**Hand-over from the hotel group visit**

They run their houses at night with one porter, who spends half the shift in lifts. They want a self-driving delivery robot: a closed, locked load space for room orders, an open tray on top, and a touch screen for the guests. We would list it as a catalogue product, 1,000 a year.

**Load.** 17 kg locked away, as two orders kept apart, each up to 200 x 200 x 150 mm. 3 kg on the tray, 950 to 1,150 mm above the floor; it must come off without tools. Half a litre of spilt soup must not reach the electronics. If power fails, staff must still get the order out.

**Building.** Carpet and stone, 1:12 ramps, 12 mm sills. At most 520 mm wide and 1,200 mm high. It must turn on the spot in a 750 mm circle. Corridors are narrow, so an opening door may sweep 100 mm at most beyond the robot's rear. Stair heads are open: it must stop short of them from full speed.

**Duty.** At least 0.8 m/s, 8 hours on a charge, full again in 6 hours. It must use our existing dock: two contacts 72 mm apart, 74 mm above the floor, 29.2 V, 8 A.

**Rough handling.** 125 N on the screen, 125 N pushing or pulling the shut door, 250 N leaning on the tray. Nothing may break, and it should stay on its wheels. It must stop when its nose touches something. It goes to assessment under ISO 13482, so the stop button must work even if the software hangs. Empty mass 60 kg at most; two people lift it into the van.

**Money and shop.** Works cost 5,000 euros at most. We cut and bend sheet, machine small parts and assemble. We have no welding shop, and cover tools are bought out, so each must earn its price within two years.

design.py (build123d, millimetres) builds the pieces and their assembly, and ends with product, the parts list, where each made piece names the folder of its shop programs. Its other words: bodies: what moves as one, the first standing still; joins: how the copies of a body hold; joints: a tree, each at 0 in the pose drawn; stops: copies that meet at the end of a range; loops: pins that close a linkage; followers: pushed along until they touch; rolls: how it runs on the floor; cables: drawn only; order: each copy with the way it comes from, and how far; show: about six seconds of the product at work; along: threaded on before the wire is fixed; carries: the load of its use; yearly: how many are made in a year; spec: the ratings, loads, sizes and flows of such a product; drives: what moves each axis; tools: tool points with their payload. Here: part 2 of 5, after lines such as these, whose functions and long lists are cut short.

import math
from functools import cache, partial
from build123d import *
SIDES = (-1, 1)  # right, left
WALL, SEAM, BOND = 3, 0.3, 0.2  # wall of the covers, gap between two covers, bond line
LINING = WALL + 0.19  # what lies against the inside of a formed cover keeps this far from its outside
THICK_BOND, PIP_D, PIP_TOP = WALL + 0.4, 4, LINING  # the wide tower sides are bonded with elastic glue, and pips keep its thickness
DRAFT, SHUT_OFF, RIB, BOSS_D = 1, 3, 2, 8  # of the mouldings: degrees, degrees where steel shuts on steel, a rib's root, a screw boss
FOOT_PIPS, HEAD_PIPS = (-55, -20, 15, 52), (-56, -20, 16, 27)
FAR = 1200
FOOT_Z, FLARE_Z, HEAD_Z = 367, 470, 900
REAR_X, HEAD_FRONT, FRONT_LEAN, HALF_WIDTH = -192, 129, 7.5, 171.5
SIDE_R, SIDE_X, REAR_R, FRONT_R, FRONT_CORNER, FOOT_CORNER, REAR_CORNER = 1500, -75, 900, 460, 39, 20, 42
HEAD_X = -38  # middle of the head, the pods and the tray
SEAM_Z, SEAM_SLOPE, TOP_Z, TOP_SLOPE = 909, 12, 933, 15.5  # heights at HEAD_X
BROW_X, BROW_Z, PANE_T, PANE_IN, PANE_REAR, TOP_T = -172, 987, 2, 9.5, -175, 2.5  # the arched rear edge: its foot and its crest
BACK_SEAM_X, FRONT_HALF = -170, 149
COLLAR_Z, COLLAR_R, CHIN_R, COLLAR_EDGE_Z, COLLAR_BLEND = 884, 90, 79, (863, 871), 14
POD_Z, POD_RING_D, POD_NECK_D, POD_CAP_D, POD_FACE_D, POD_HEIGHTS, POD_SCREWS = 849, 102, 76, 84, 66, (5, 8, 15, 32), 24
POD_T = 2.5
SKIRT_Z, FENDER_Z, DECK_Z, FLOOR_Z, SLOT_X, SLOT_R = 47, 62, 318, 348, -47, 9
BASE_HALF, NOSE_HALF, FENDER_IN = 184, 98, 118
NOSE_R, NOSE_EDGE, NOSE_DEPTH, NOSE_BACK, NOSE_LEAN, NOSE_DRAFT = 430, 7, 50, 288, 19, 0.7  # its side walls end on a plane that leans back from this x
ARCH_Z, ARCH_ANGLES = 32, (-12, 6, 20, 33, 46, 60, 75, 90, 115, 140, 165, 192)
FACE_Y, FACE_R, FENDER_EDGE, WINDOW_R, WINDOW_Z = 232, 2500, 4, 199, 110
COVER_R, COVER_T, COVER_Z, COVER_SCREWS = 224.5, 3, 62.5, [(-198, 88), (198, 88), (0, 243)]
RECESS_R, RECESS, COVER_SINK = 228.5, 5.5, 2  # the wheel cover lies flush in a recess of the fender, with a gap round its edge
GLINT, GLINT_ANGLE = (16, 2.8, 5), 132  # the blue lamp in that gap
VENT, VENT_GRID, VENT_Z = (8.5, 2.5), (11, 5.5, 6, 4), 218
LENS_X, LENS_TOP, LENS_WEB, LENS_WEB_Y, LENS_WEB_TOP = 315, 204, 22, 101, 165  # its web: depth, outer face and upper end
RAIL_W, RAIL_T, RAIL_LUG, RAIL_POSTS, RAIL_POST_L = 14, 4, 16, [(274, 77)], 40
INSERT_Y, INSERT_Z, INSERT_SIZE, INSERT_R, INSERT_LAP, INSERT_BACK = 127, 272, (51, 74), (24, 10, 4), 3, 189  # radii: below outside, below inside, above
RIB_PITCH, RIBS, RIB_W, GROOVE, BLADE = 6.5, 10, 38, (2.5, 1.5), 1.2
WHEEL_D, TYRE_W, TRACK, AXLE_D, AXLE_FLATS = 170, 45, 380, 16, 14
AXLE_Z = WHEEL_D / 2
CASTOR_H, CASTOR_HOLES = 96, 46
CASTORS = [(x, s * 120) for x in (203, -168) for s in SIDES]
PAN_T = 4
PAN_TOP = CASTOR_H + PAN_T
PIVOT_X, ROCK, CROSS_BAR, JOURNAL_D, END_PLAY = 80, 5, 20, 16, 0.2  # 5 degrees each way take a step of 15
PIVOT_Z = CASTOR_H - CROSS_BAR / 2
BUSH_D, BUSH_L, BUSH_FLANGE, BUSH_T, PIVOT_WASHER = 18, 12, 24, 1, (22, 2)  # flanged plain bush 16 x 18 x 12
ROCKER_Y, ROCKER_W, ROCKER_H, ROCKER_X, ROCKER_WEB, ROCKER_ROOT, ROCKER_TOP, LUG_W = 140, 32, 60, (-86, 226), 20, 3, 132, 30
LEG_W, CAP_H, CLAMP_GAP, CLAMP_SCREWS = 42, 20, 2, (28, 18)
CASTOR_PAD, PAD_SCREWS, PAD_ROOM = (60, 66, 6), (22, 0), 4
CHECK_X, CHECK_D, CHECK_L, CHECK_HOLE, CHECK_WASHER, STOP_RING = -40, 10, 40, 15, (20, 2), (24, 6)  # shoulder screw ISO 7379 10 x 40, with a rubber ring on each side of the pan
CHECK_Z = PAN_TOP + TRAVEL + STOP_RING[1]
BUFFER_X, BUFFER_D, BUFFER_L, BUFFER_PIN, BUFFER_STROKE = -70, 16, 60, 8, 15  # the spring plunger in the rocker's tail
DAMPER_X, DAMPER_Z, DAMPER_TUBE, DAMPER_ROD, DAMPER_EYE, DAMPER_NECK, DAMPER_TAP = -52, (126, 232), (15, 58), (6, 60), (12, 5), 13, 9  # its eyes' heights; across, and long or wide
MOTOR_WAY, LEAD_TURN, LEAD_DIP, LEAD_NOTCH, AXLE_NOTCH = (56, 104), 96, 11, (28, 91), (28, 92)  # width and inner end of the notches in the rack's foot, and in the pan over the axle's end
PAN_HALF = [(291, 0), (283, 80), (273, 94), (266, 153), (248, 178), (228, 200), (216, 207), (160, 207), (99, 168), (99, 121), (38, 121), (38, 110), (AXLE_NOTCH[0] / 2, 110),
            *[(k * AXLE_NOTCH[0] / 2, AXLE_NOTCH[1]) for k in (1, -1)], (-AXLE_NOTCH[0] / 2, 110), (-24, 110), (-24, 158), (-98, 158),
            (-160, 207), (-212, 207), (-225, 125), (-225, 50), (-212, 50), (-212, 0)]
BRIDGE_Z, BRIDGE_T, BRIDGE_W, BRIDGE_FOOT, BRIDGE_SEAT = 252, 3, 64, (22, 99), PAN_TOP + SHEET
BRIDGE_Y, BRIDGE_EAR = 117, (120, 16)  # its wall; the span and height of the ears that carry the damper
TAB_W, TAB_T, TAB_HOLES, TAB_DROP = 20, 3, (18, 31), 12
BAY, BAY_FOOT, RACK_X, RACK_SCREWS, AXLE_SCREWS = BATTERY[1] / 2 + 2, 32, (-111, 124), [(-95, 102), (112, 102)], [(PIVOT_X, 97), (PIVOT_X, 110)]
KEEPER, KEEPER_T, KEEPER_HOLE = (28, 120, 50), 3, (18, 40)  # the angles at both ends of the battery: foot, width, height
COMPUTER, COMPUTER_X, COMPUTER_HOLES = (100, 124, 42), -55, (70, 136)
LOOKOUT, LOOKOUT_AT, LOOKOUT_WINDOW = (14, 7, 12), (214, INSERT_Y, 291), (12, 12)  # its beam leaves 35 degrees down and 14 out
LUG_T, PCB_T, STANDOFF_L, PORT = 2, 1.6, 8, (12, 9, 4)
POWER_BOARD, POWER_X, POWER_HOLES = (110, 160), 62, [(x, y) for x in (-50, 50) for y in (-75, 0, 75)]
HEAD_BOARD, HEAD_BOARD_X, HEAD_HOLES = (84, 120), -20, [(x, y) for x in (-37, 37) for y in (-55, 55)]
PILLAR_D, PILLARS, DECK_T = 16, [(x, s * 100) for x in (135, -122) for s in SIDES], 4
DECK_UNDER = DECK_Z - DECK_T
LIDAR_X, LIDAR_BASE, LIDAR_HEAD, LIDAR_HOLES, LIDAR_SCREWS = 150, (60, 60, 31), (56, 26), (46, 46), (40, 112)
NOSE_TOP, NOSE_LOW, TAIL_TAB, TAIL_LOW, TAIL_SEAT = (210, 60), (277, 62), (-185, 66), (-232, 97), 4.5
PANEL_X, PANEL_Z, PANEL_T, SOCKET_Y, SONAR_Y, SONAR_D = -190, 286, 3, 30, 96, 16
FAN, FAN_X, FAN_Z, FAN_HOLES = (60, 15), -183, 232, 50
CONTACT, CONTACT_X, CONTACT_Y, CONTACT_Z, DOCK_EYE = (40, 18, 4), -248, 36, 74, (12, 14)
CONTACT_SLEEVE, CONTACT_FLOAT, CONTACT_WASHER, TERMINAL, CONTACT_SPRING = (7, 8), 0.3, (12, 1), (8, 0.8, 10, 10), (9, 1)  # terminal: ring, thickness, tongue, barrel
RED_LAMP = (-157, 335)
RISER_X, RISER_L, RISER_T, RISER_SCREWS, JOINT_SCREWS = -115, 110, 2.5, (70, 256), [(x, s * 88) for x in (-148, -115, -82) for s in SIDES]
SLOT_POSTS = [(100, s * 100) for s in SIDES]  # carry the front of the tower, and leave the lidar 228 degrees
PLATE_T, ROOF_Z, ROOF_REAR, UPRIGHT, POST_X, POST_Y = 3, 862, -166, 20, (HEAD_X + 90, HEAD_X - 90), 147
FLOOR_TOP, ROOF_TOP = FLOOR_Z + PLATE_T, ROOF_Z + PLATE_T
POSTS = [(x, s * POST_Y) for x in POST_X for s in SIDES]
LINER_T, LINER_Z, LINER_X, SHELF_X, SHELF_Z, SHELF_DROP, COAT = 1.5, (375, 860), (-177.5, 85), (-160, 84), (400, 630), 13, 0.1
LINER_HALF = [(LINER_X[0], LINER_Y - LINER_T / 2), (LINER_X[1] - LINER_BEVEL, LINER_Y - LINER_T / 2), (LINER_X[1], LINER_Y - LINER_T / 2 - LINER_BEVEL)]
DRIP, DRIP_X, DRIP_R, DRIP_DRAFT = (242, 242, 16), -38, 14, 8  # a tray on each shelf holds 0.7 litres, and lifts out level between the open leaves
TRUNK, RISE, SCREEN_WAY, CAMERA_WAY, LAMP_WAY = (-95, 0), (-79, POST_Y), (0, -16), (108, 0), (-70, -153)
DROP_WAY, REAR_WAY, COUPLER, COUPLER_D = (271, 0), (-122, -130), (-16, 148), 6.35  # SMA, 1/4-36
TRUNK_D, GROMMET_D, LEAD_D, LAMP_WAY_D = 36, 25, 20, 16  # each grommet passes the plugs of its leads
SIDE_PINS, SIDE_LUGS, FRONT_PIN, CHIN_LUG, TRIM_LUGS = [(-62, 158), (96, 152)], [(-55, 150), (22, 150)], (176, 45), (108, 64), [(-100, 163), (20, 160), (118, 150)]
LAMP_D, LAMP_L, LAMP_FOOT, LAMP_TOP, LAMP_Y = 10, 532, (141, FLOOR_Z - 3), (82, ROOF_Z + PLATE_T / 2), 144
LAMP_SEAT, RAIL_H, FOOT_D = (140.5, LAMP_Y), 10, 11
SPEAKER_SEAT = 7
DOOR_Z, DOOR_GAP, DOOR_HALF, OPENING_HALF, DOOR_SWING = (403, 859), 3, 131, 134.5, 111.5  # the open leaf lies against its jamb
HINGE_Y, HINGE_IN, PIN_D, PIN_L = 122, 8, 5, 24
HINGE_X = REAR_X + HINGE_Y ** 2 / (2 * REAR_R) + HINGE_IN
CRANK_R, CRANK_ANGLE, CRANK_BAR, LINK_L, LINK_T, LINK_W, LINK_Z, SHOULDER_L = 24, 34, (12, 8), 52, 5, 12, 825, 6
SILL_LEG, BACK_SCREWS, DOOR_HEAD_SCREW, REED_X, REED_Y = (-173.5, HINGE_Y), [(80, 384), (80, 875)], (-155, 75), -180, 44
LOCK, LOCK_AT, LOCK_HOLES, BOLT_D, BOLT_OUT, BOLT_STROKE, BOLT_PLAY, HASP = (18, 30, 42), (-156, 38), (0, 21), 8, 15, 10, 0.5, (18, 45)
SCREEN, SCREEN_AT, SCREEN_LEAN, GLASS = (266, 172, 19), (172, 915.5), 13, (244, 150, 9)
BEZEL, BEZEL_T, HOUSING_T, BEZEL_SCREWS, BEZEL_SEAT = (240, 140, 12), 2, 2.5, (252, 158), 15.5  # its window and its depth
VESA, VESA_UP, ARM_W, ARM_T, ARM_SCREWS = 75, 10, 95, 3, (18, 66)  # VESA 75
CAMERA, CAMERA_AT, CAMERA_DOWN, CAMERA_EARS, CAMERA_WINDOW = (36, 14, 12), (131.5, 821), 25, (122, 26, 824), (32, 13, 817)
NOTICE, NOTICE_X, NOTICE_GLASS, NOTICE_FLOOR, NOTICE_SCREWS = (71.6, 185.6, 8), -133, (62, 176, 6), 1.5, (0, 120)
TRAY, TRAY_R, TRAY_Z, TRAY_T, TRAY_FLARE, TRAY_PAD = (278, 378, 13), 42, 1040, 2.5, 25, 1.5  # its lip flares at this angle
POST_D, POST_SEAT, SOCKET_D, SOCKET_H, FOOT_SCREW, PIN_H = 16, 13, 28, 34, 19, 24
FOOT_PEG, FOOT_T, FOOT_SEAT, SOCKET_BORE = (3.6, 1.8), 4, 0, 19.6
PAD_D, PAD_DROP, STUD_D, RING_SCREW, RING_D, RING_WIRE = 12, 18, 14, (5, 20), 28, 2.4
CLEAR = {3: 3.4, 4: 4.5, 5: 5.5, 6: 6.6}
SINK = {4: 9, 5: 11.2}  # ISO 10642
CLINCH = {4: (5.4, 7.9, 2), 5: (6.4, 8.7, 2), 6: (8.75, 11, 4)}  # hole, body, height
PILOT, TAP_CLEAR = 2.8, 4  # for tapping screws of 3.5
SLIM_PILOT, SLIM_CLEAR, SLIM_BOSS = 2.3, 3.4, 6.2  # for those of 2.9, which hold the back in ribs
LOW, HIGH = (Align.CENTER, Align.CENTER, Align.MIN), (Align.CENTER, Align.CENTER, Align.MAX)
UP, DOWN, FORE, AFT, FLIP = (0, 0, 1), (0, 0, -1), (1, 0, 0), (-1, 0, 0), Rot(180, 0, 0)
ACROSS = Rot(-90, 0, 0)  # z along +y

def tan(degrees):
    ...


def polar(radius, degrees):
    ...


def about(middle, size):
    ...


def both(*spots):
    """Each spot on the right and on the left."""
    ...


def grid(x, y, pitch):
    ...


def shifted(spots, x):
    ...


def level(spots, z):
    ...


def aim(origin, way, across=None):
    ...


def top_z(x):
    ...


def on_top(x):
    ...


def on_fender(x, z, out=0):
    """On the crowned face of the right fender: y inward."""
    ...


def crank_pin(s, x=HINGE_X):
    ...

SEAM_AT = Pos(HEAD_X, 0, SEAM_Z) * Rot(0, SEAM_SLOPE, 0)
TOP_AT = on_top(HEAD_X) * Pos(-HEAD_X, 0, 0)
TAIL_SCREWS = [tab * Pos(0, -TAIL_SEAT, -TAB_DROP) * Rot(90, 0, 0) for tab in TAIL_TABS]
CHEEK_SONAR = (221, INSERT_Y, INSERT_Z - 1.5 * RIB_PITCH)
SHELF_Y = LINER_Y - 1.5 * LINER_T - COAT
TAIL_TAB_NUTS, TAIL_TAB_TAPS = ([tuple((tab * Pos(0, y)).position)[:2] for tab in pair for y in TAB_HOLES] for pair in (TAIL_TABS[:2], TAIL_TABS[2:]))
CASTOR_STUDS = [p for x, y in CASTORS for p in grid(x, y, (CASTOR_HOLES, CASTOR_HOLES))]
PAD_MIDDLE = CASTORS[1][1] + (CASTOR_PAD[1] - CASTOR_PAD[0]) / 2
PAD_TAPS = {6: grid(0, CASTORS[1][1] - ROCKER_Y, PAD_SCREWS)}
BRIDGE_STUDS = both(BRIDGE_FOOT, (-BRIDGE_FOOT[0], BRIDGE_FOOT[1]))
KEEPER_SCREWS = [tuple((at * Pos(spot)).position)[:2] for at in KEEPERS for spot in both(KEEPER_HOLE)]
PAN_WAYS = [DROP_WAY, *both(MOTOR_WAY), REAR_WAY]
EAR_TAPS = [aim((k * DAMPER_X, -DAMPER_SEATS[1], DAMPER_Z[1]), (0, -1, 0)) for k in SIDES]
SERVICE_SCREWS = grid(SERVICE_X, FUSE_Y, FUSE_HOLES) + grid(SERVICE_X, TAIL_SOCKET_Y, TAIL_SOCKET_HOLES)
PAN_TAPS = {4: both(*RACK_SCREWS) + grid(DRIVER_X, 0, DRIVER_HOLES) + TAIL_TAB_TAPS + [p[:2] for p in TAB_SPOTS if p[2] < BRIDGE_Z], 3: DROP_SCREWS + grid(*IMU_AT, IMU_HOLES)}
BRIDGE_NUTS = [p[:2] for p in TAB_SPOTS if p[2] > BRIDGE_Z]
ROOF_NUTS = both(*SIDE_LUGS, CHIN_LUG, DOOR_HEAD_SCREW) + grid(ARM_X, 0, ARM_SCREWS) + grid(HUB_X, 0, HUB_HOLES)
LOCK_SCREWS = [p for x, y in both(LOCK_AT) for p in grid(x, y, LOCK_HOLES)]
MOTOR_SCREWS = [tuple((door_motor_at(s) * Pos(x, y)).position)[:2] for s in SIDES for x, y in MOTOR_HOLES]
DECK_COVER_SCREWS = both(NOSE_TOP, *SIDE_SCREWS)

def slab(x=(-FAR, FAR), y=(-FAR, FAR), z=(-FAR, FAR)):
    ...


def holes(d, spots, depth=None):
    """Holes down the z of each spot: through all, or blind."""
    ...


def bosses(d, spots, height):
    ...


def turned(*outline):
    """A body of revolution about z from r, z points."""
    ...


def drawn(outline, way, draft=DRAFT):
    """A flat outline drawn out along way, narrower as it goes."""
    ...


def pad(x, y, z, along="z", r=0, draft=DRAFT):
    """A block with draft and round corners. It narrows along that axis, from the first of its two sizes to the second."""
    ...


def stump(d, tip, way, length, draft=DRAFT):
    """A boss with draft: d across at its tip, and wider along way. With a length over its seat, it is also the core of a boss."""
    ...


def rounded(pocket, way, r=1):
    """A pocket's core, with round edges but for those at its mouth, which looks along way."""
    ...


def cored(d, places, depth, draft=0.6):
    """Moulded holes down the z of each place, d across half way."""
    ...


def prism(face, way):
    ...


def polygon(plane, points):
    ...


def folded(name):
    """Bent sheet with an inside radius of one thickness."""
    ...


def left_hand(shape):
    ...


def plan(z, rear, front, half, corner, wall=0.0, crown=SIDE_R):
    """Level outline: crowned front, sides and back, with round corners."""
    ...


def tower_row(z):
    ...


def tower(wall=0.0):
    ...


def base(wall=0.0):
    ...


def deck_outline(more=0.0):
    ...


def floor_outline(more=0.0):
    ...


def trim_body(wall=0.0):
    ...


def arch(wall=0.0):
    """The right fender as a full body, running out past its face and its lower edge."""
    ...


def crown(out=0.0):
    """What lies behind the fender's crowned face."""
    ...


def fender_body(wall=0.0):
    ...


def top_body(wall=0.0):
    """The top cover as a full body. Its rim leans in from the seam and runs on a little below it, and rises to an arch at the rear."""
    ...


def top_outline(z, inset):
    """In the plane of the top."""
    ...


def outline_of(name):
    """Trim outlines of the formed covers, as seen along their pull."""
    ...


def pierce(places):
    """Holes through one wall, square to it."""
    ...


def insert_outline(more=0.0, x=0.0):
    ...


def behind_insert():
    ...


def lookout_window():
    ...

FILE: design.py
@cache
def make_insert_right():
    """Ribbed corner insert, sunk behind its window. Two ribs cross the ultrasonic sensor's horn as thin blades, which leave it 83 % open. Above it a drop sensor looks down. The sensors are."""
    (x, y, z), (lx, ly, lz), face = CHEEK_SONAR, LOOKOUT_AT, WALL + BOND
    with BuildPart() as insert:
        add((drawn(insert_outline(INSERT_LAP + 0.7, 180), (80, 0, 0)) & base(face)) - base(face + WALL))
        add(behind_insert(), mode=Mode.SUBTRACT)
        add(stump(SONAR_D + 2 * RIB, (x - 12, -y, z), FORE, 50) & base(face + 2))
        add(pad((lx + 30, lx - LOOKOUT[2]), about(-ly, LOOKOUT[0] + 2 * RIB + 2), about(lz, LOOKOUT[1] + 2 * RIB + 2), "x") & base(face + 2))
        add(pad((lx - LOOKOUT[2], lx), about(-ly, LOOKOUT[0] + 3 * BOND), about(lz, LOOKOUT[1] + 3 * BOND), "x", draft=0.6), mode=Mode.SUBTRACT)
        add(lookout_window(), mode=Mode.SUBTRACT)
        horn = aim((x - 12, -y, z), FORE) * turned((0, 0), (SONAR_D / 2 + 0.3, 0), (SONAR_D / 2 - 0.2, 50), (0, 50))
        add(horn & base(face + WALL - 0.4), mode=Mode.SUBTRACT)
        add([horn & slab(z=about(z + k * RIB_PITCH, RIB_PITCH - BLADE)) for k in (-1, 0, 1)], mode=Mode.SUBTRACT)
        with BuildSketch(Plane.YZ.offset(FAR / 4)):
            for k in range(RIBS):
                short = 4 * max(3 - k, 0) ** 2 / 3  # the lowest grooves follow the round corner
                with Locations((short / 2 - INSERT_Y + 1, INSERT_Z + (k - (RIBS - 1) / 2) * RIB_PITCH)):
                    SlotOverall(RIB_W - short, GROOVE[0])
        add(extrude(amount=-120, mode=Mode.PRIVATE) - base(face + GROOVE[1]), mode=Mode.SUBTRACT)
    return insert.part


def make_insert_left():
    return left_hand(make_insert_right())


def recess(more=0.0, deep=RECESS):
    """The room of the wheel cover in the fender's face."""
    return stump(2 * (RECESS_R + more) - 2, (0, 20 - FACE_Y, ARCH_Z), (0, -1, 0), 30, 3) - crown(-deep)


def glint_at():
    x, z = polar(COVER_R + BOND + GLINT[1] / 2, GLINT_ANGLE)
    return on_fender(x, ARCH_Z + z, -RECESS) * Rot(90, 0, 0) * Rot(0, 0, GLINT_ANGLE + 90)


def cross_holes(d, spots):
    """Along y, through the right fender or its cover."""
    return [Solid.make_cylinder(d / 2, 40, Plane(at.position + Vector(0, 20, 0), z_dir=(0, -1, 0))) for at in spots]


@cache
def make_fender_right():
    with BuildPart() as fender:
        add(fender_body() & slab(y=(-FAR, -FENDER_IN), z=(FENDER_Z, FAR)))
        add((arch(WALL) & crown(-WALL - 1)) - recess(WALL - 0.4, RECESS + WALL), mode=Mode.SUBTRACT)
        add(recess(), mode=Mode.SUBTRACT)
        add(prism(Pos(0, 20 - FACE_Y, 0) * outline_of("window"), (0, -1, 0)), mode=Mode.SUBTRACT)
        add(cross_holes(5.5, [on_fender(x, z, -RECESS - WALL / 2) for x, z in COVER_SCREWS]) + cross_holes(3.2, [glint_at()]), mode=Mode.SUBTRACT)
    return fender.part


def make_fender_left():
    return left_hand(make_fender_right())


COVER_SEATS = [on_fender(x, z, -COVER_SINK) * Rot(90, 0, 0) for x, z in COVER_SCREWS]


def cover_sinks():
    return [at * stump(8.2, (0, 0, 0), UP, 4, 8) for at in COVER_SEATS]


def make_wheel_cover():
    with BuildPart() as cover:
        with BuildSketch(Plane.XZ.offset(FACE_Y - 30)):
            with Locations((0, ARCH_Z)):
                Circle(COVER_R)
            with Locations((0, COVER_Z)):
                Rectangle(FAR, FAR, align=(Align.CENTER, Align.MIN), mode=Mode.INTERSECT)
        extrude(amount=40, dir=(0, -1, 0))
        add(crown(), mode=Mode.INTERSECT)
        fillet([e for e in cover.faces().filter_by(GeomType.CYLINDER).sort_by(SortBy.AREA)[-1].edges() if e.center().Z > COVER_Z + 1], 2)
        add(crown(-COVER_T), mode=Mode.SUBTRACT)
        with BuildSketch(Plane.XZ.offset(FACE_Y - 30)) as corners:
            with Locations((0, ARCH_Z)):
                Circle(COVER_R + BOND)
            with Locations((0, COVER_Z - BOND)):
                Rectangle(FAR, FAR, align=(Align.CENTER, Align.MIN), mode=Mode.INTERSECT)
            fillet(corners.vertices(), 7)
        extrude(amount=40, dir=(0, -1, 0), mode=Mode.INTERSECT)
        add([at * stump(12, (0, 0, COVER_SINK - RECESS), UP, RECESS - 2, 8) for at in COVER_SEATS])  # it stands on these bosses
        add(cover_sinks() + cross_holes(5, COVER_SEATS), mode=Mode.SUBTRACT)
        with BuildSketch(Plane.XZ):
            with Locations((0, VENT_Z)), GridLocations(*VENT_GRID):
                SlotOverall(*VENT)
        extrude(amount=FAR, dir=(0, -1, 0), mode=Mode.SUBTRACT)
    return cover.part


def beside_nose(gap):
    """All that lies outboard of the nose's right wall."""
    return aim((NOSE_BACK, -NOSE_HALF - gap, FENDER_Z), (tan(NOSE_DRAFT), -1, tan(NOSE_DRAFT) * tan(NOSE_LEAN))) * slab(z=(0, FAR))


@cache
def make_lens_right():
    zone = pad((LENS_X, 200), (SEAM / 2 - FENDER_IN, 0), (FENDER_Z, LENS_TOP + 1), "x", draft=0.6) & beside_nose(BOND / 2)
    web = pad((LENS_X, 200), (-LENS_WEB_Y, 0), (FENDER_Z + 1, LENS_WEB_TOP), "x", draft=0.6)  # carries the lamp
    with BuildPart() as lens:
        add(arch() - arch(WALL))
        add((web & arch(1)) - arch(LENS_WEB))
        add(zone, mode=Mode.INTERSECT)
    return lens.part


def make_lens_left():
    return left_hand(make_lens_right())


PANEL_SIZE, DOCK_SIZE = (2 * SOCKET_Y + 32, 30), (2 * CONTACT_Y + CONTACT[0] + 6, CONTACT[1] + 6)


def tail_recesses():
    """What is sunk in the tail from outside: the switch panel, the beds of the dock contacts and the seats of its four screws."""
    panel = pad((PANEL_X - 8, PANEL_X), about(0, PANEL_SIZE[0] + 1), about(PANEL_Z, PANEL_SIZE[1] + 1), "x", 12, 3)
    beds = [pad((CONTACT_X - 4, CONTACT_X), about(s * CONTACT_Y, CONTACT[0] + 1), about(CONTACT_Z, CONTACT[1] + 1), "x", 2, 3) for s in SIDES]
    return [panel, *beds, *[at * stump(8.6, (0, 0, 0), UP, 10, 2) for at in TAIL_SCREWS]]


def dock_hollow():
    return pad((CONTACT_X + 20, CONTACT_X + WALL), about(0, DOCK_SIZE[0] - 3), about(CONTACT_Z, DOCK_SIZE[1] - 3), "x", 2, 2)


def make_tail():  # four screws from behind take it off, and open the battery's bay
    fan_bosses = grid(0, FAN_Z, (FAN_HOLES, FAN_HOLES))
    with BuildPart() as tail:
        add((base() & slab((-FAR, -150), about(0, 2 * (FENDER_IN - SEAM)), (SKIRT_Z, DECK_Z))) - base(WALL))
        inside = [at * stump(13, (0, 0, BOND - TAIL_SEAT), UP, 14) for at in TAIL_SCREWS]
        inside.append(pad((PANEL_X - 8, PANEL_X + PANEL_T), about(0, PANEL_SIZE[0] + 7), about(PANEL_Z, PANEL_SIZE[1] + 7), "x", 15, 3))
        inside += [stump(SONAR_D + 2 * RIB + 0.5, (-170, s * SONAR_Y, PANEL_Z), AFT, 30) for s in SIDES]
        inside += [stump(BOSS_D - 1, (FAN_X, y, z), AFT, 30) for y, z in fan_bosses]
        inside.append(stump(FAN[0] - 1, (FAN_X, 0, FAN_Z), AFT, 30, 0.6) - aim((FAN_X, 0, FAN_Z), AFT) * turned((0, 0), (FAN[0] / 2 - 2.2, 0), (FAN[0] / 2 - 2.6, 30), (0, 30)))  # the fan's duct
        add([part & base(1) for part in inside])
        add(pad((CONTACT_X + 14, CONTACT_X - 1.5), about(0, DOCK_SIZE[0] + 1), about(CONTACT_Z, DOCK_SIZE[1] + 1), "x", 4, 2) - base(WALL - 1))
        add(dock_hollow(), mode=Mode.SUBTRACT)
        reach = CONTACT_SLEEVE[1] - CONTACT_FLOAT
        add([stump(d, (CONTACT_X + reach, y, CONTACT_Z), AFT, reach - 1) for d, y in ((CONTACT_WASHER[0], -CONTACT_Y), (DOCK_EYE[0] + 2 * RIB, 0), (CONTACT_WASHER[0], CONTACT_Y))])
        add(tail_recesses(), mode=Mode.SUBTRACT)
        add([stump(d, (CONTACT_X - 2, y, CONTACT_Z), FORE, 14, 0.6) for d, y in ((CONTACT_SLEEVE[0] + 0.4, -CONTACT_Y), (DOCK_EYE[0] + BOND, 0), (CONTACT_SLEEVE[0] + 0.4, CONTACT_Y))], mode=Mode.SUBTRACT)
        add([stump(SONAR_D + BOND, (REAR_X - 1, s * SONAR_Y, PANEL_Z), FORE, 30, 0.6) for s in SIDES], mode=Mode.SUBTRACT)
        for k, d in ((-1, 16.3), (0, 19.3), (1, 19.3)):  # GX16 socket, 19 mm key switch and push switch
            holes(d, [aim((0, k * SOCKET_Y, PANEL_Z), AFT)])
        add([slab(y=about(0, 2 * math.sqrt(26 ** 2 - dz ** 2) - 7), z=about(FAN_Z + dz, 3.5)) for dz in range(-21, 22, 7)], mode=Mode.SUBTRACT)
        add([stump(PILOT - 0.5, (FAN_X - 30, y, z), FORE, 30, 0.6) & base(WALL - 0.5) for y, z in fan_bosses], mode=Mode.SUBTRACT)
        holes(CLEAR[4], TAIL_SCREWS, 2 * TAIL_SEAT)
    return tail.part


def slot():
    """The lidar's slot, with its upper rear corner rounded."""
    with BuildSketch(Plane.XZ.offset(-FAR / 2)) as side:
        Polygon((SLOT_X - 0.8, DECK_Z - 1), (FAR, DECK_Z - 1), (FAR, FLOOR_Z), (SLOT_X + 0.8, FLOOR_Z), align=None)
        fillet(side.vertices().group_by(Axis.Y)[-1].sort_by(Axis.X)[0], SLOT_R)
    return Solid.extrude(side.sketch.face(), (0, -FAR, 0))


def trim_ribs():
    """Inside the waist trim: a cross wall that closes the slot's end, and six lugs under the floor."""
    across = (SLOT_X - WALL - 1, SLOT_X + 5.3), (-200, 200)
    wall = pad(*across, (FLOOR_Z, DECK_Z + SEAM), draft=0.6).fuse(pad(*across, (FLOOR_Z, FOOT_Z + 1), draft=-SHUT_OFF))
    return [wall, *[pad(about(x, 20), (y - math.copysign(8, y), math.copysign(200, y)), (FOOT_Z + 1, FLOOR_Z - WALL), draft=SHUT_OFF) for x, y in both(*TRIM_LUGS)]]


def waist_moulding():
    """One ring round the tower's foot. Behind the slot it reaches down to the base."""
    wall, *lugs = trim_ribs()
    floor_room = drawn(plan(FOOT_Z + 1, *tower_row(FOOT_Z), WALL + 0.4), (0, 0, FLOOR_Z - FOOT_Z - 1))
    with BuildPart() as trim:
        add(trim_body() & slab(z=(DECK_Z + SEAM, FAR)))
        add(trim_body(WALL), mode=Mode.SUBTRACT)
        add((wall & trim_body(1)) - floor_room)
        add(slot(), mode=Mode.SUBTRACT)
        add([(arm & trim_body(1)) - floor_room for arm in lugs])
        holes(CLEAR[4], both(*TRIM_LUGS))
    return trim.part


RED_LAMP_AT = aim((SLOT_X, *RED_LAMP), FORE)


def make_waist_trim():
    with BuildPart() as trim:
        add(waist_moulding())
        pierce([(RED_LAMP_AT, 5.2)])
    return trim.part


# ======== Mouldings of the tower
def pane_outline(more=0.0):
    with BuildSketch() as pane:
        add(Face(top_outline(0, PANE_IN - more)))
        with Locations((PANE_REAR - more, 0)):
            Rectangle(FAR, FAR, align=(Align.MIN, Align.CENTER), mode=Mode.INTERSECT)
    return pane.sketch.face()


def on_pane(x, y):
    """A plumb line's place in the plane of the top, half way through the pane."""
    return HEAD_X + (x - HEAD_X) / math.cos(math.radians(TOP_SLOPE)) + PANE_T / 2 * tan(TOP_SLOPE), y


NOTICE_AT = on_top(NOTICE_X)


def make_top():
    with BuildPart() as top:
        add(top_body() & SEAM_AT * slab(z=(0.2, FAR)))
        inside = top_body(WALL).solid()
        ceiling = inside.faces().filter_by(Plane(TOP_AT)).sort_by(SortBy.AREA)[-1]
        add(inside.fillet(2, [edge for edge in ceiling.edges() if edge.center().X > POST_X[1]]), mode=Mode.SUBTRACT)
        add(Solid.extrude(TOP_AT * Pos(0, 0, -PANE_T) * pane_outline(SEAM), (0, 0, 2 * PANE_T)), mode=Mode.SUBTRACT)
        under = TOP_AT * slab(z=(-FAR, -PANE_T - 1))
        for x, y in POSTS:  # each socket's load goes down a boss to its stud
            z = top_z(x) - PAD_DROP
            add([stump(PAD_D, (x, y, z), UP, PAD_DROP) & under, stump(BOSS_D - 1, (x + FOOT_SCREW, y, z - 3), UP, PAD_DROP) & under, pad((x, x + FOOT_SCREW), about(y, RIB + 0.5), (z + PAD_DROP, z + 2)) & under])
            add(stump(CLEAR[5], (x, y, z + PAD_DROP + 1), DOWN, PAD_DROP + 2, 0.6), mode=Mode.SUBTRACT)
            cored(PILOT, [(x + FOOT_SCREW, y, top_z(x) + FOOT_SEAT)], 19.7)
        for d, spots in ((14, [(0, 0)]), (CLEAR[4], grid(0, 0, NOTICE_SCREWS))):
            holes(d, [(NOTICE_AT * Pos(x, y, -PANE_T - TOP_T / 2)).position for x, y in spots])
    return top.part


def make_top_pane():
    """The glossy black face of the top. The four sockets clamp it in its recess."""
    notice = (TOP_AT.inverse() * NOTICE_AT).position.X
    with BuildPart() as pane:
        extrude(pane_outline(), PANE_T, dir=DOWN)
        for dx, d in ((0, 7), (-FOOT_SCREW, 5), (FOOT_SCREW, 5)):
            holes(d, [on_pane(x + dx, y) for x, y in POSTS])
        holes(14, [(notice, 0)])
        holes(TAP_CLEAR, grid(notice, 0, NOTICE_SCREWS))
    return pane.part


def chin_disc(radius):
    return aim((90, 0, COLLAR_Z), FORE, (0, 0, 1)) * Solid.make_cylinder(radius, 100)


def under_seam():
    return SEAM_AT * slab(z=(-FAR, -SEAM))


def make_collar():
    with BuildPart() as collar:
        add(tower() & slab((90, FAR), about(0, 2 * FRONT_HALF - 1), (COLLAR_Z - COLLAR_R - 5, FAR)) & under_seam())
        add([tower(WALL), prism(Pos(0, 0, BOND) * outline_of("front"), FORE), chin_disc(CHIN_R + BOND)], mode=Mode.SUBTRACT)
        add(slab(about(0, 2 * FAR), about(0, 2 * FAR), (0, COLLAR_EDGE_Z[0] - COLLAR_BLEND)) - chin_disc(COLLAR_R - BOND), mode=Mode.SUBTRACT)
    return collar.part


def chin_lugs():
    return [pad((x + 22, x - 7), about(y, 15), (ROOF_Z, ROOF_TOP + WALL + BOND), "x", draft=0.6) & slab(z=(ROOF_TOP, FAR)) for x, y in both(CHIN_LUG)]


def make_chin():
    (ears, apart, high), (wide, tall, middle) = CAMERA_EARS, CAMERA_WINDOW
    with BuildPart() as chin:
        add(tower() & chin_disc(CHIN_R) & under_seam())
        add(tower(WALL + BOND) & chin_disc(COLLAR_R + 12) & slab(z=(0, ROOF_TOP + 4)))  # flange behind collar and front
        add([tower(2 * WALL), tower(WALL - SEAM) & chin_disc(CHIN_R - RIB)], mode=Mode.SUBTRACT)
        add([arm & tower(1) for arm in chin_lugs()])
        cored(CLEAR[4], [Pos(spot) * FLIP for spot in level(both(CHIN_LUG), ROOF_TOP)], WALL + BOND)
        add([stump(BOSS_D - 1, (ears + LUG_T, s * apart, high), FORE, 20) & tower(1) for s in SIDES])
        cored(PILOT, [aim((ears + LUG_T, s * apart, high), AFT) for s in SIDES], 11.7)
        add(slab(y=about(0, wide), z=about(middle, tall)), mode=Mode.SUBTRACT)
        add(slab(y=about(0, ARM_W + 2), z=(ROOF_TOP - 0.5, FAR)), mode=Mode.SUBTRACT)
    return chin.part


def pips(xs, z):
    """On the face of a rail that looks at the right tower side."""
    add([(aim((x, -100, z), (0, -1, 0)) * Solid.make_cylinder(PIP_D / 2, 100) & tower(PIP_TOP)) - tower(WALL + 2) for x in xs])


FOOT_RAIL_Z = FOOT_Z + 2


def foot_rail(x, y, off, thick, spots, arms):
    """A strip that follows the inside of a cover, one bond line off it, on two hollow legs whose pins drop into the tower floor."""
    top = FOOT_RAIL_Z + RAIL_H
    add(tower(off) & pad(x, y, (FOOT_RAIL_Z, top)))
    add(drawn(plan(top + 1, *tower_row(top), off + thick), (0, 0, -RAIL_H - 2), 1.2), mode=Mode.SUBTRACT)
    add([arm & slab(z=(FOOT_RAIL_Z, FOOT_RAIL_Z + WALL)) & tower(off + 1) for arm in arms])
    with Locations(*level(spots, FLOOR_Z)):
        seat, high = PLATE_T + 0.5, FOOT_RAIL_Z - FLOOR_Z
        add(turned((0, 0), (2.3, 0), (3, 0.8), (3, seat), (FOOT_D / 2 - 0.3, seat), (FOOT_D / 2, high), (FOOT_D / 2, high + WALL), (0, high + WALL)))
        add(turned((0, seat + 1.5), (2.6, seat + 1.5), (3, high + WALL), (0, high + WALL)), mode=Mode.SUBTRACT)


@cache
def make_foot_rail_right():
    with BuildPart() as rail:
        foot_rail((-85, 125), (-200, -100), THICK_BOND, 2.6, [(x, -y) for x, y in SIDE_PINS], [slab(about(x, FOOT_D - 1), (-FAR, -y)) for x, y in SIDE_PINS])
        pips(FOOT_PIPS, FOOT_RAIL_Z + RAIL_H / 2)
    return rail.part


def make_foot_rail_left():
    return left_hand(make_foot_rail_right())


def make_front_rail():
    with BuildPart() as rail:
        foot_rail((100, 300), (-100, 100), LINING, 1.7, both(FRONT_PIN), [slab((x, FAR), about(y, FOOT_D - 1)) for x, y in both(FRONT_PIN)])
    return rail.part


@cache
def make_head_rail_right():
    high, row = 16, tower_row(ROOF_TOP)
    with BuildPart() as rail:
        add(drawn(plan(ROOF_TOP, *row, THICK_BOND), (0, 0, high), 0.6) & pad((SIDE_LUGS[0][0] - 12, SIDE_LUGS[1][0] + 12), (-200, -100), (ROOF_TOP, ROOF_TOP + high)))
        add(drawn(plan(ROOF_TOP + high, *row, THICK_BOND + WALL), (0, 0, -high), 0.6), mode=Mode.SUBTRACT)
        pips(HEAD_PIPS, ROOF_TOP + 3)
        add([slab(about(x, 16), (-FAR, 7 - y), (ROOF_TOP, ROOF_TOP + WALL)) & tower(WALL + 2) for x, y in SIDE_LUGS])
        holes(CLEAR[4], [(x, -y) for x, y in SIDE_LUGS])
    return rail.part


def make_head_rail_left():
    return left_hand(make_head_rail_right())


def side_body(out):
    """The tower's side, seen from a place on it."""
    return Solid.make_cylinder(SIDE_R + out, 200, Plane((0, -100, -SIDE_R), x_dir=(0, 0, -1), z_dir=(0, 1, 0)))


POD_SPOTS = grid(0, 0, (2 * POD_SCREWS, 0))  # two screws from inside the shell draw ring, neck and cap together


def make_pod_ring():
    floor, rim = POD_HEIGHTS[:2]
    outer, inner = POD_RING_D / 2, POD_CAP_D / 2
    with BuildPart() as ring:
        add(turned((0, -2), (outer, -2), (outer - 0.1, 1), (outer - 3, rim), (inner - 1, rim), (inner - 2, floor), (0, floor)))
        fillet(ring.edges().filter_by(GeomType.CIRCLE).group_by(Axis.Z)[-1].sort_by(SortBy.RADIUS)[-1], 4)
        add(turned((0, -2), (outer - 2.2, -2), (outer - 5, rim - POD_T), (inner + 1, rim - POD_T), (inner, floor - POD_T), (0, floor - POD_T)), mode=Mode.SUBTRACT)
        add([stump(BOSS_D + 1, spot, UP, floor) for spot in level(POD_SPOTS, -1)])
        add(side_body(0.05), mode=Mode.SUBTRACT)
        add(turned((0, -WALL), (9, -WALL), (9.6, 0.8 - WALL), (9.7, floor - 1), (0, floor - 1)))  # spigot
        add(stump(14, (0, 0, floor), DOWN, floor + WALL), mode=Mode.SUBTRACT)
        holes(TAP_CLEAR, POD_SPOTS)
    return ring.part


def make_pod_neck():
    low, high, r = POD_HEIGHTS[0], POD_HEIGHTS[2] + 1, POD_NECK_D / 2
    with BuildPart() as neck:
        add(turned((7, low), (r - 0.2, low), (r, high), (r - POD_T + 0.3, high), (r - POD_T, low + POD_T), (7, low + POD_T)))
        fillet(neck.edges().filter_by(GeomType.CIRCLE).group_by(Axis.Z)[1].sort_by(SortBy.RADIUS)[-1], 1.2)
        holes(TAP_CLEAR, POD_SPOTS)
    return neck.part


def cap_body(wall=0.0):
    low, high = POD_HEIGHTS[2:]
    with BuildPart() as body:
        add(turned((0, low), (POD_CAP_D / 2 - wall, low), (POD_CAP_D / 2 - 1 - wall, high - 7 - 0.45 * wall), (POD_FACE_D / 2 - 0.4 * wall, high - wall), (0, high - wall)))
        fillet(body.edges().filter_by(GeomType.CIRCLE).sort_by(Axis.Z)[1:], 4 - wall)
    return body.part

def make_pod_cap():
    seat = POD_HEIGHTS[0] + POD_T
    with BuildPart() as cap:
        add(cap_body())
        add(cap_body(WALL), mode=Mode.SUBTRACT)  # room for the aerial
        add([stump(BOSS_D - 1, spot, UP, POD_HEIGHTS[3] - seat - 1, 0.6) for spot in level(POD_SPOTS, seat)])
        cored(PILOT, [Pos(spot) * FLIP for spot in level(POD_SPOTS, seat)], POD_HEIGHTS[3] - seat - WALL)
    return cap.part


def make_speaker_ring():
    r, seat = SPEAKER_D / 2, -SPEAKER_SEAT
    with BuildPart() as ring:
        add(turned((r, 0), (r + 3.7, 0), (r + 3.9, seat), (r + 3.7, seat - 4), (r + 0.8, seat - 4), (r + BOND, seat - 3), (r + BOND, seat), (r - 1.5, seat), (r - 1.5, seat + 1)))
        add(side_body(-THICK_BOND), mode=Mode.INTERSECT)
        with PolarLocations(r + 1.8, 8, 22.5):
            Cylinder(PIP_D / 2 - 0.5, SPEAKER_SEAT - 1, align=HIGH)
        add(side_body(-PIP_TOP), mode=Mode.INTERSECT)
    return ring.part


BEZEL_SPOTS, VESA_SPOTS = grid(0, 0, BEZEL_SCREWS), grid(0, VESA_UP, (VESA, VESA))


def screen_half(face, floor):
    """One of the screen's two shells, from their seam to its face."""
    (w, h, t), seam = SCREEN, -BEZEL[2]
    shell = pad(about(0, w), about(0, h), (seam, face), r=4)
    add(shell.chamfer(1.2, None, shell.edges().group_by(Axis.Z)[-1 if face > seam else 0]))
    add(rounded(pad(about(0, w - 2 * HOUSING_T), about(0, h - 2 * HOUSING_T), (seam, floor)), (0, 0, seam - floor), 1.2), mode=Mode.SUBTRACT)


def make_screen_bezel():
    with BuildPart() as bezel:
        screen_half(0, -BEZEL_T)
        add(pad(about(0, BEZEL[0] + 2), about(0, BEZEL[1] + 2), (0, -BEZEL_T), r=2, draft=25), mode=Mode.SUBTRACT)
        add([stump(BOSS_D - 2, spot, UP, BEZEL[2] - 1, 0.6) for spot in level(BEZEL_SPOTS, -BEZEL[2])])
        cored(PILOT, [Pos(spot) * FLIP for spot in level(BEZEL_SPOTS, -BEZEL[2])], BEZEL[2] - 1.8)
    return bezel.part


def make_screen_housing():
    (w, h, t), seam = SCREEN, -BEZEL[2]
    with BuildPart() as housing:
        screen_half(-t, HOUSING_T - t)
        add([stump(11, spot, DOWN, t + seam - 1.5) for spot in level(BEZEL_SPOTS, seam)])
        add([stump(10, spot, DOWN, t - BEZEL_T - GLASS[2] - 1) for spot in level(VESA_SPOTS, -BEZEL_T - GLASS[2])])
        for turn in range(4):  # four tongues set the bezel
            wall = (w, h)[turn % 2] / 2 - HOUSING_T
            add([Rot(0, 0, 90 * turn) * pad((wall - 1.8, wall + reach), about(0, 40), (1 - t, top), draft=0.6) for reach, top in ((1, seam), (-BOND / 2, seam + 2))])
        add([stump(7.2, spot, DOWN, t) for spot in level(BEZEL_SPOTS, -BEZEL_SEAT)], mode=Mode.SUBTRACT)
        holes(TAP_CLEAR, BEZEL_SPOTS)
        holes(CLEAR[4], VESA_SPOTS)
        holes(GROMMET_D + 6, [SCREEN_WAY])
    return housing.part


def make_notice_frame():
    length, width, high = NOTICE
    with BuildPart() as frame:
        add(pad(about(0, length), about(0, width), (0, high), r=5, draft=3))
        chamfer(frame.edges().group_by(Axis.Z)[-1], 2)
        add(pad(about(0, NOTICE_GLASS[0] + 0.8), about(0, NOTICE_GLASS[1] + 0.8), (high, NOTICE_FLOOR), r=1.4), mode=Mode.SUBTRACT)
        holes(14, [(0, 0)])
        holes(CLEAR[3], grid(0, 0, NOTICE_SCREWS))
    return frame.part


# ======== Tray
TOP_TILT = Rot(0, TOP_SLOPE, 0)
SOCKET_LIFT = 0.1


def socket_moulding():
    """Six ribs in its bore centre the post, and their steps carry it."""
    r, low = POST_D / 2 + BOND, -8
    with BuildPart() as socket:
        add(stump(SOCKET_D - 0.6, (0, 0, SOCKET_H), DOWN, SOCKET_H - low, 0.6))
        chamfer(socket.edges().sort_by(Axis.Z)[-1], 1)
        add(pad(about(0, 2 * FOOT_SCREW + 13), about(0, 15), (-12, 12), r=7) & TOP_TILT * slab(z=(-FAR, FOOT_T)))
        add(stump(BOSS_D, (FOOT_SCREW, 0, FOOT_SEAT), DOWN, 8))
        with BuildPart(mode=Mode.SUBTRACT):
            add(stump(SOCKET_BORE - 0.6, (0, 0, low), UP, SOCKET_H - low, 0.6) & TOP_TILT * slab(z=(WALL, FAR)))
            with PolarLocations(0, 6, 30):
                add(pad((0, SOCKET_D / 2), about(0, 3.2), (low, SOCKET_H), draft=0.6), mode=Mode.SUBTRACT)
            add(stump(10, (0, 0, POST_SEAT - 6), DOWN, POST_SEAT - 6 - low), mode=Mode.SUBTRACT)
        add(turned((0, POST_SEAT - 6), (4.6, POST_SEAT - 6), (4.8, POST_SEAT), (r - 0.1, POST_SEAT), (r + 0.1, SOCKET_H - 0.8), (r + 0.9, SOCKET_H), (0, SOCKET_H)), mode=Mode.SUBTRACT)
        add(TOP_TILT * slab(z=(-FAR, SOCKET_LIFT)), mode=Mode.SUBTRACT)
        holes(CLEAR[5], [(0, 0)])
        holes(TAP_CLEAR, [(FOOT_SCREW, 0)])
        peg = FOOT_SCREW * tan(TOP_SLOPE)
        bosses(FOOT_PEG[0], [(-FOOT_SCREW, 0, peg - FOOT_PEG[1] + 0.5)], FOOT_PEG[1] + 1)  # clocks it in the pane
    return socket.part


def make_socket():
    with BuildPart() as socket:
        add(socket_moulding())
        holes(CLEAR[5], [Pos(0, 0, PIN_H) * Rot(90, 0, 0)])
    return socket.part


def stud_length(x):
    return top_z(x) - PAD_DROP - ROOF_TOP


def post_length(x):
    return TRAY_Z - top_z(x) - POST_SEAT


STUD_THREAD, STUD_TAP, END_TAP, DRILL_ON = 14, 12, 16, 4  # thread lengths, and the drilled depth under a thread
STUD_RELIEF, TOMMY, BAR_EDGE = (4.6, 2.5), (3, 4), 0.8  # across and long; across and height; chamfer


def tapped(d, places, depth):
    """Blind threads, each with its pilot hole running on."""
    holes(d, places, depth)
    holes({4: 3.3, 5: 4.2, 6: 5}[d], places, depth + DRILL_ON)


def round_bar(d, length, edge=BAR_EDGE):
    add(turned((0, 0), (d / 2 - edge, 0), (d / 2, edge), (d / 2, length - edge), (d / 2 - edge, length), (0, length)))


def stud(x):
    relief, width = STUD_RELIEF
    with BuildPart() as piece:
        round_bar(STUD_D, stud_length(x))
        add(turned((0, -STUD_THREAD), (2.2, -STUD_THREAD), (3, 0.8 - STUD_THREAD), (3, -width), (relief / 2, -width), (relief / 2, 0), (0, 0)))
        tapped(5, [(0, 0, stud_length(x))], STUD_TAP)
        holes(TOMMY[0], [Pos(0, 0, TOMMY[1]) * Rot(90, 0, 0)])  # for a tommy bar
    return piece.part


def make_front_stud():
    return stud(POST_X[0])


def make_rear_stud():
    return stud(POST_X[1])


def post(x):
    with BuildPart() as piece:
        round_bar(POST_D, post_length(x))
        tapped(5, [(0, 0, post_length(x))], STUD_TAP)
        holes(RING_SCREW[0], [Pos(0, 0, PIN_H - POST_SEAT) * Rot(90, 0, 0)])
    return piece.part


def make_front_post():
    return post(POST_X[0])


def make_rear_post():
    return post(POST_X[1])


TRAY_HOLES, TRAY_SEAT = [(x - HEAD_X, y) for x, y in POSTS], TRAY_PAD + TRAY_T


def tray_body(wall=0.0):
    """The tray as a full body. Its lip runs on past the edge."""
    length, width, high = TRAY
    top, more = high + 1, (1 + TRAY_T) / tan(TRAY_FLARE) - wall / math.sin(math.radians(TRAY_FLARE))
    with BuildPart() as body:
        add(pad(about(0, length + 2 * more), about(0, width + 2 * more), (top, TRAY_PAD + wall), r=TRAY_R + more, draft=90 - TRAY_FLARE))
        fillet(body.faces().sort_by(Axis.Z)[0].edges(), 16 - wall)
    return body.part


def make_tray():
    length, width, high = TRAY
    with BuildPart() as tray:
        with BuildSketch():
            RectangleRounded(length, width, TRAY_R)
        extrude(amount=high)
        add(tray_body(), mode=Mode.INTERSECT)
        add(tray_body(TRAY_T), mode=Mode.SUBTRACT)
        add([stump(POST_D, spot, UP, TRAY_PAD + 1, 30) for spot in level(TRAY_HOLES, 0)])
        with Locations(*level(TRAY_HOLES, TRAY_SEAT)):
            CounterSinkHole(CLEAR[5] / 2, SINK[5] / 2, counter_sink_angle=90)
    return tray.part


# ======== Chassis and running gear
def make_pan():
    with BuildPart() as pan:
        with BuildSketch(Plane.XY.offset(CASTOR_H)) as blank:
            Polygon(*PAN_HALF[:-1], *[(x, -y) for x, y in PAN_HALF[-2:0:-1]], align=None)
            fillet(blank.vertices(), 2)
            with Locations(*both((CASTORS[0][0], PAD_MIDDLE))):  # the front castors rise through it
                RectangleRounded(CASTOR_PAD[0] + 2 * PAD_ROOM, CASTOR_PAD[1] + 2 * PAD_ROOM, PAD_ROOM + 2, mode=Mode.SUBTRACT)
        extrude(amount=PAN_T)
        for d, spots in PAN_TAPS.items():
            holes(d, spots)
        holes(CLEAR[6], PILLARS + both(*AXLE_SCREWS))
        holes(5, CASTOR_STUDS[8:] + BRIDGE_STUDS)
        holes(CLINCH[5][0], KEEPER_SCREWS)
        holes(CLEAR[5], both(*RAIL_POSTS))
        holes(TAP_CLEAR + 0.5, both(NOSE_LOW))
        holes(CHECK_HOLE, both((CHECK_X, ROCKER_Y)))
        holes(LEAD_D, PAN_WAYS)
    return pan.part


def make_rack():
    """The battery's tunnel. It stiffens the pan, and carries the computer and the power board."""
    with BuildPart() as rack:
        add(folded("rack"))
        add([slab(about(MOTOR_WAY[0], LEAD_NOTCH[0]), (s * LEAD_NOTCH[1], s * FAR)) for s in SIDES], mode=Mode.SUBTRACT)
        holes(CLEAR[4], both(*RACK_SCREWS))
        holes(CLEAR[5], BRIDGE_STUDS)
        holes(CLEAR[6], both(*AXLE_SCREWS))
        holes(CLINCH[4][0], grid(COMPUTER_X, 0, COMPUTER_HOLES))
        holes(4.2, shifted(POWER_HOLES, POWER_X))
    return rack.part


def make_keeper():
    with BuildPart() as keeper:
        add(folded("keeper"))
        holes(CLEAR[5], both(KEEPER_HOLE))
    return keeper.part


def make_bridge():
    """Carries the top of a fender, over the wheel, and the damper's upper eye. With an ear at each edge it fits either side."""
    with BuildPart() as bridge:
        add(folded("bridge"))
        add(slab(about(0, BRIDGE_EAR[0]), about(-BRIDGE_Y, BRIDGE_T), about(DAMPER_Z[1], BRIDGE_EAR[1])))
        holes(4, EAR_TAPS, BRIDGE_T)
        holes(CLEAR[5], BRIDGE_STUDS[:2])
        holes(CLINCH[4][0], BRIDGE_NUTS[:2])
    return bridge.part


def make_tab():
    with BuildPart() as tab:
        add(folded("tab"))
        holes(CLEAR[4], [(0, y) for y in TAB_HOLES])
        holes(CLINCH[4][0], [Pos(0, 0, -TAB_DROP) * Rot(90, 0, 0)])
    return tab.part


def make_pillar():
    with BuildPart() as pillar:
        round_bar(PILLAR_D, DECK_UNDER - PAN_TOP)
        tapped(6, [Pos(0, 0, DECK_UNDER - PAN_TOP), FLIP], END_TAP)
    return pillar.part


SHOULDER_Y, CROSS_END, JOURNAL = ROCKER_Y - ROCKER_W / 2 - BUSH_T - END_PLAY, ROCKER_Y + ROCKER_W / 2 + BUSH_T + END_PLAY, JOURNAL_D - 0.04


def make_cross_axle():
    """A square bar under the pan, with a journal at each end. Drawn along z."""
    with BuildPart() as axle:
        Box(CROSS_BAR, CROSS_BAR, 2 * SHOULDER_Y)
        with Locations((0, 0, -CROSS_END)):
            round_bar(JOURNAL, 2 * CROSS_END)
        tapped(6, [Pos(0, 0, CROSS_END), Pos(0, 0, -CROSS_END) * FLIP], END_TAP)
        holes(6, [Pos(0, 0, y) * Rot(90, 0, 0) for x, y in both(*AXLE_SCREWS)])
    return axle.part


AXLE_SLOT = (AXLE_D + 0.2, (AXLE_FLATS - CLAMP_GAP) / 2)  # width, depth
LEG_Z, WEB_Z, SEAT_Z, SEAT_X = AXLE_Z + CLAMP_GAP / 2, ROCKER_TOP - ROCKER_WEB, CASTOR_H + CASTOR_PAD[2], CASTORS[0][0] - CASTOR_PAD[0] / 2
# Its underside from the rear: tail, leg, web, pivot lug, web, castor seat. Each step is from x, to x, at z.
ROCKER_STEPS = [(ROCKER_X[0], -LEG_W / 2, CHECK_Z), (*about(0, LEG_W), LEG_Z), (LEG_W / 2, PIVOT_X - LUG_W / 2, WEB_Z), (*about(PIVOT_X, LUG_W), ROCKER_TOP - ROCKER_H),
                (PIVOT_X + LUG_W / 2, SEAT_X, WEB_Z), (SEAT_X, ROCKER_X[1], SEAT_Z)]
BORE_EDGE = 0.5


def make_rocker():
    with BuildPart() as rocker:
        with BuildSketch(Plane.XZ) as profile:
            Polygon(*[(x, z) for start, end, z in ROCKER_STEPS for x in (start, end)], (ROCKER_X[1], ROCKER_TOP), (ROCKER_X[0], ROCKER_TOP), align=None)
            roots = [(before[1], max(before[2], after[2]), 0) for before, after in zip(ROCKER_STEPS, ROCKER_STEPS[1:])]
            fillet([profile.vertices().sort_by_distance(root)[0] for root in roots], ROCKER_ROOT)
        extrude(amount=ROCKER_W / 2, both=True)
        add(slab(about(0, AXLE_SLOT[0]), z=(0, LEG_Z + AXLE_SLOT[1])), mode=Mode.SUBTRACT)
        r, w = BUSH_D / 2, ROCKER_W / 2
        add(Pos(PIVOT_X, 0, PIVOT_Z) * ACROSS * turned((0, -w), (r + BORE_EDGE, -w), (r, BORE_EDGE - w), (r, w - BORE_EDGE), (r + BORE_EDGE, w), (0, w)), mode=Mode.SUBTRACT)
        tapped(6, [Pos(x, y, LEG_Z) * FLIP for x, y in grid(0, 0, CLAMP_SCREWS)], END_TAP)
        holes(8, [(CHECK_X, 0)])
        holes(BUFFER_D, [(BUFFER_X, 0)])
        tapped(4, [aim((DAMPER_X, s * w, DAMPER_Z[0]), (0, s, 0)) for s in SIDES], DAMPER_TAP)
        holes(CLEAR[6], grid(CASTORS[0][0], 0, PAD_SCREWS))
    return rocker.part


def make_castor_pad():
    with BuildPart() as pad:
        with BuildSketch():
            with Locations((0, CASTORS[1][1] - PAD_MIDDLE)):
                RectangleRounded(*CASTOR_PAD[:2], 3)
        extrude(amount=CASTOR_PAD[2])
        holes(5, grid(0, 0, (CASTOR_HOLES, CASTOR_HOLES)))
        holes(6, PAD_TAPS[6])
    return pad.part


def make_axle_cap():
    with BuildPart() as cap:
        Box(LEG_W, ROCKER_W, CAP_H, align=HIGH)
        Box(AXLE_SLOT[0], FAR, AXLE_SLOT[1], align=HIGH, mode=Mode.SUBTRACT)
        holes(CLEAR[6], grid(0, 0, CLAMP_SCREWS))
    return cap.part


def tube(outer, inner, length):
    with BuildPart() as piece:
        Cylinder(outer / 2, length, align=LOW)
        Cylinder(inner / 2, length, align=LOW, mode=Mode.SUBTRACT)
    return piece.part


def make_deck():
    with BuildPart() as deck:
        extrude(Pos(0, 0, DECK_UNDER) * deck_outline(), DECK_T, dir=UP)
        holes(CLEAR[6], PILLARS + SLOT_POSTS)
        holes(CLINCH[6][0], grid(RISER_X, 0, RISER_SCREWS))
        holes(CLINCH[4][0], TAIL_TAB_NUTS + SERVICE_SCREWS)
        holes(CLEAR[4], grid(LIDAR_X, 0, LIDAR_SCREWS) + DECK_COVER_SCREWS)
        with BuildSketch():
            with Locations((LIDAR_X, 0)):
                RectangleRounded(LIDAR_BASE[0] + 2, LIDAR_BASE[1] + 2, 9)
        extrude(amount=FAR, mode=Mode.SUBTRACT)
        holes(TRUNK_D, [TRUNK])
        holes(LAMP_WAY_D, [LAMP_WAY])
    return deck.part


def make_lidar_bracket():
    with BuildPart() as bracket:
        add(folded("lidar"))
        holes(CLINCH[4][0], grid(LIDAR_X, 0, LIDAR_SCREWS))
        holes(CLEAR[3], grid(LIDAR_X, 0, LIDAR_HOLES))
    return bracket.part


# ======== Tower frame and door
def make_riser():
    with BuildPart() as riser:
        add(folded("riser"))
        holes(CLEAR[6], grid(RISER_X, 0, RISER_SCREWS))
        holes(CLINCH[6][0], JOINT_SCREWS)
        holes(TRUNK_D + 10, [TRUNK])
    return riser.part


def make_floor():
    with BuildPart() as floor:
        extrude(Pos(0, 0, FLOOR_Z) * floor_outline(), PLATE_T, dir=UP)
        holes(CLEAR[6], POSTS + JOINT_SCREWS + SLOT_POSTS + both(*SIDE_PINS, FRONT_PIN))
        holes(TAP_CLEAR, both(SILL_LEG))
        holes(TRUNK_D, [TRUNK])
        holes(LAMP_WAY_D, both(LAMP_SEAT))
        holes(CLINCH[4][0], both(*TRIM_LUGS))
    return floor.part


def make_roof():
    with BuildPart() as roof:
        extrude(Face(plan(ROOF_Z, *tower_row(ROOF_Z), 2 * WALL + 1.5)), PLATE_T, dir=UP)
        add(slab(x=(-FAR, ROOF_REAR)), mode=Mode.SUBTRACT)
        holes(CLEAR[6], POSTS)
        holes(GROMMET_D, both(RISE))
        holes(LAMP_D + 1, both((LAMP_TOP[0], LAMP_Y), (HINGE_X + LINK_L, HINGE_Y)))
        holes(CLEAR[3], MOTOR_SCREWS + LOCK_SCREWS)
        holes(BOLT_D + BOLT_PLAY, both(LOCK_AT))
        holes(CLEAR[6], both(COUPLER))
        holes(4.2, shifted(HEAD_HOLES, HEAD_BOARD_X))
        holes(LEAD_D, [CAMERA_WAY])
        with BuildSketch():  # the link screws and their driver pass here
            with Locations(*both((crank_pin(1)[0] - 10, crank_pin(1)[1]))):
                SlotCenterToCenter(20, 11)
        extrude(amount=FAR, mode=Mode.SUBTRACT)
        holes(CLINCH[4][0], ROOF_NUTS)
    return roof.part


UPRIGHT_L, UPRIGHT_HOLES = ROOF_Z - FLOOR_TOP, [z - SHELF_DROP - FLOOR_TOP for z in SHELF_Z]


def make_upright():
    with BuildPart() as upright:
        Box(UPRIGHT, UPRIGHT, UPRIGHT_L, align=LOW)
        tapped(6, [Pos(0, 0, UPRIGHT_L), FLIP], END_TAP)
        holes(CLEAR[4], [Pos(0, 0, z) * Rot(90, 0, 0) for z in UPRIGHT_HOLES])
    return upright.part


def make_liner():
    with BuildPart() as liner:
        add(folded("liner"))
        holes(CLEAR[5], [Pos(x, 0, z - SHELF_DROP) * Rot(90, 0, 0) for x in POST_X for z in SHELF_Z])
    return liner.part


SHELF_CUT = (LINER_HALF[1][0] - 0.5, SHELF_Y - 2 * LINER_T), (SHELF_X[1], LINER_HALF[2][1] - 0.5)  # the ends of the slant that clears the liner's corner
SHELF_CORNERS = [[(x, s * y) for x, y in (*SHELF_CUT, (SHELF_X[1], FAR), (SHELF_CUT[0][0], FAR))] for s in SIDES]


def make_shelf():
    with BuildPart() as shelf:
        add(folded("shelf"))
        add([prism(polygon(Plane.XY, corner), DOWN) for corner in SHELF_CORNERS], mode=Mode.SUBTRACT)
        holes(CLINCH[4][0], [Pos(x, 0, -SHELF_DROP) * Rot(90, 0, 0) for x in POST_X])
    return shelf.part


def drip_body(wall=0.0):
    """The drip tray as a full body, upside down. It runs on a little past its rim."""
    length, width, high = DRIP
    with BuildPart() as body:
        for z in (-12, high - wall):
            inset = wall + z * tan(DRIP_DRAFT)
            with BuildSketch(Plane.XY.offset(z)):
                RectangleRounded(length - 2 * inset, width - 2 * inset, DRIP_R - inset)
        loft()
        fillet(body.edges().group_by(Axis.Z)[-1], 2 * WALL - wall)
    return body.part


def make_drip_tray():
    with BuildPart() as tray:
        add(drip_body() & slab(z=(0, FAR)))
        add(drip_body(WALL), mode=Mode.SUBTRACT)
    return tray.part


HINGES = both((HINGE_X, HINGE_Y))
SILL_Z, ARM_H, HUB_D = DOOR_Z[0] - 3, 20, 12
ARM_MIDDLES = (SILL_Z + BOND + ARM_H / 2 + 1, LINK_Z - ARM_H / 2)


def back_cone(depth, z, way, draft=0.6):
    """All that lies further than depth inside the back at the height z. With draft, it draws in along way, up or down; with a negative one it opens."""
    r, high = REAR_R - depth, 80
    return aim((REAR_X + REAR_R, 0, z), way, FORE) * turned((0, 0), (r, 0), (r - high * tan(draft), high), (0, high))


def screw_blocks(z, places):
    """Ribs behind the back, thick enough for its screws."""
    return [Pos(at.position.X, at.position.Y) * Rot(0, 0, -math.degrees(math.asin(at.position.Y / REAR_R))) * pad((0, 20), about(0, SLIM_BOSS), z, draft=0.6) for at, d in places]
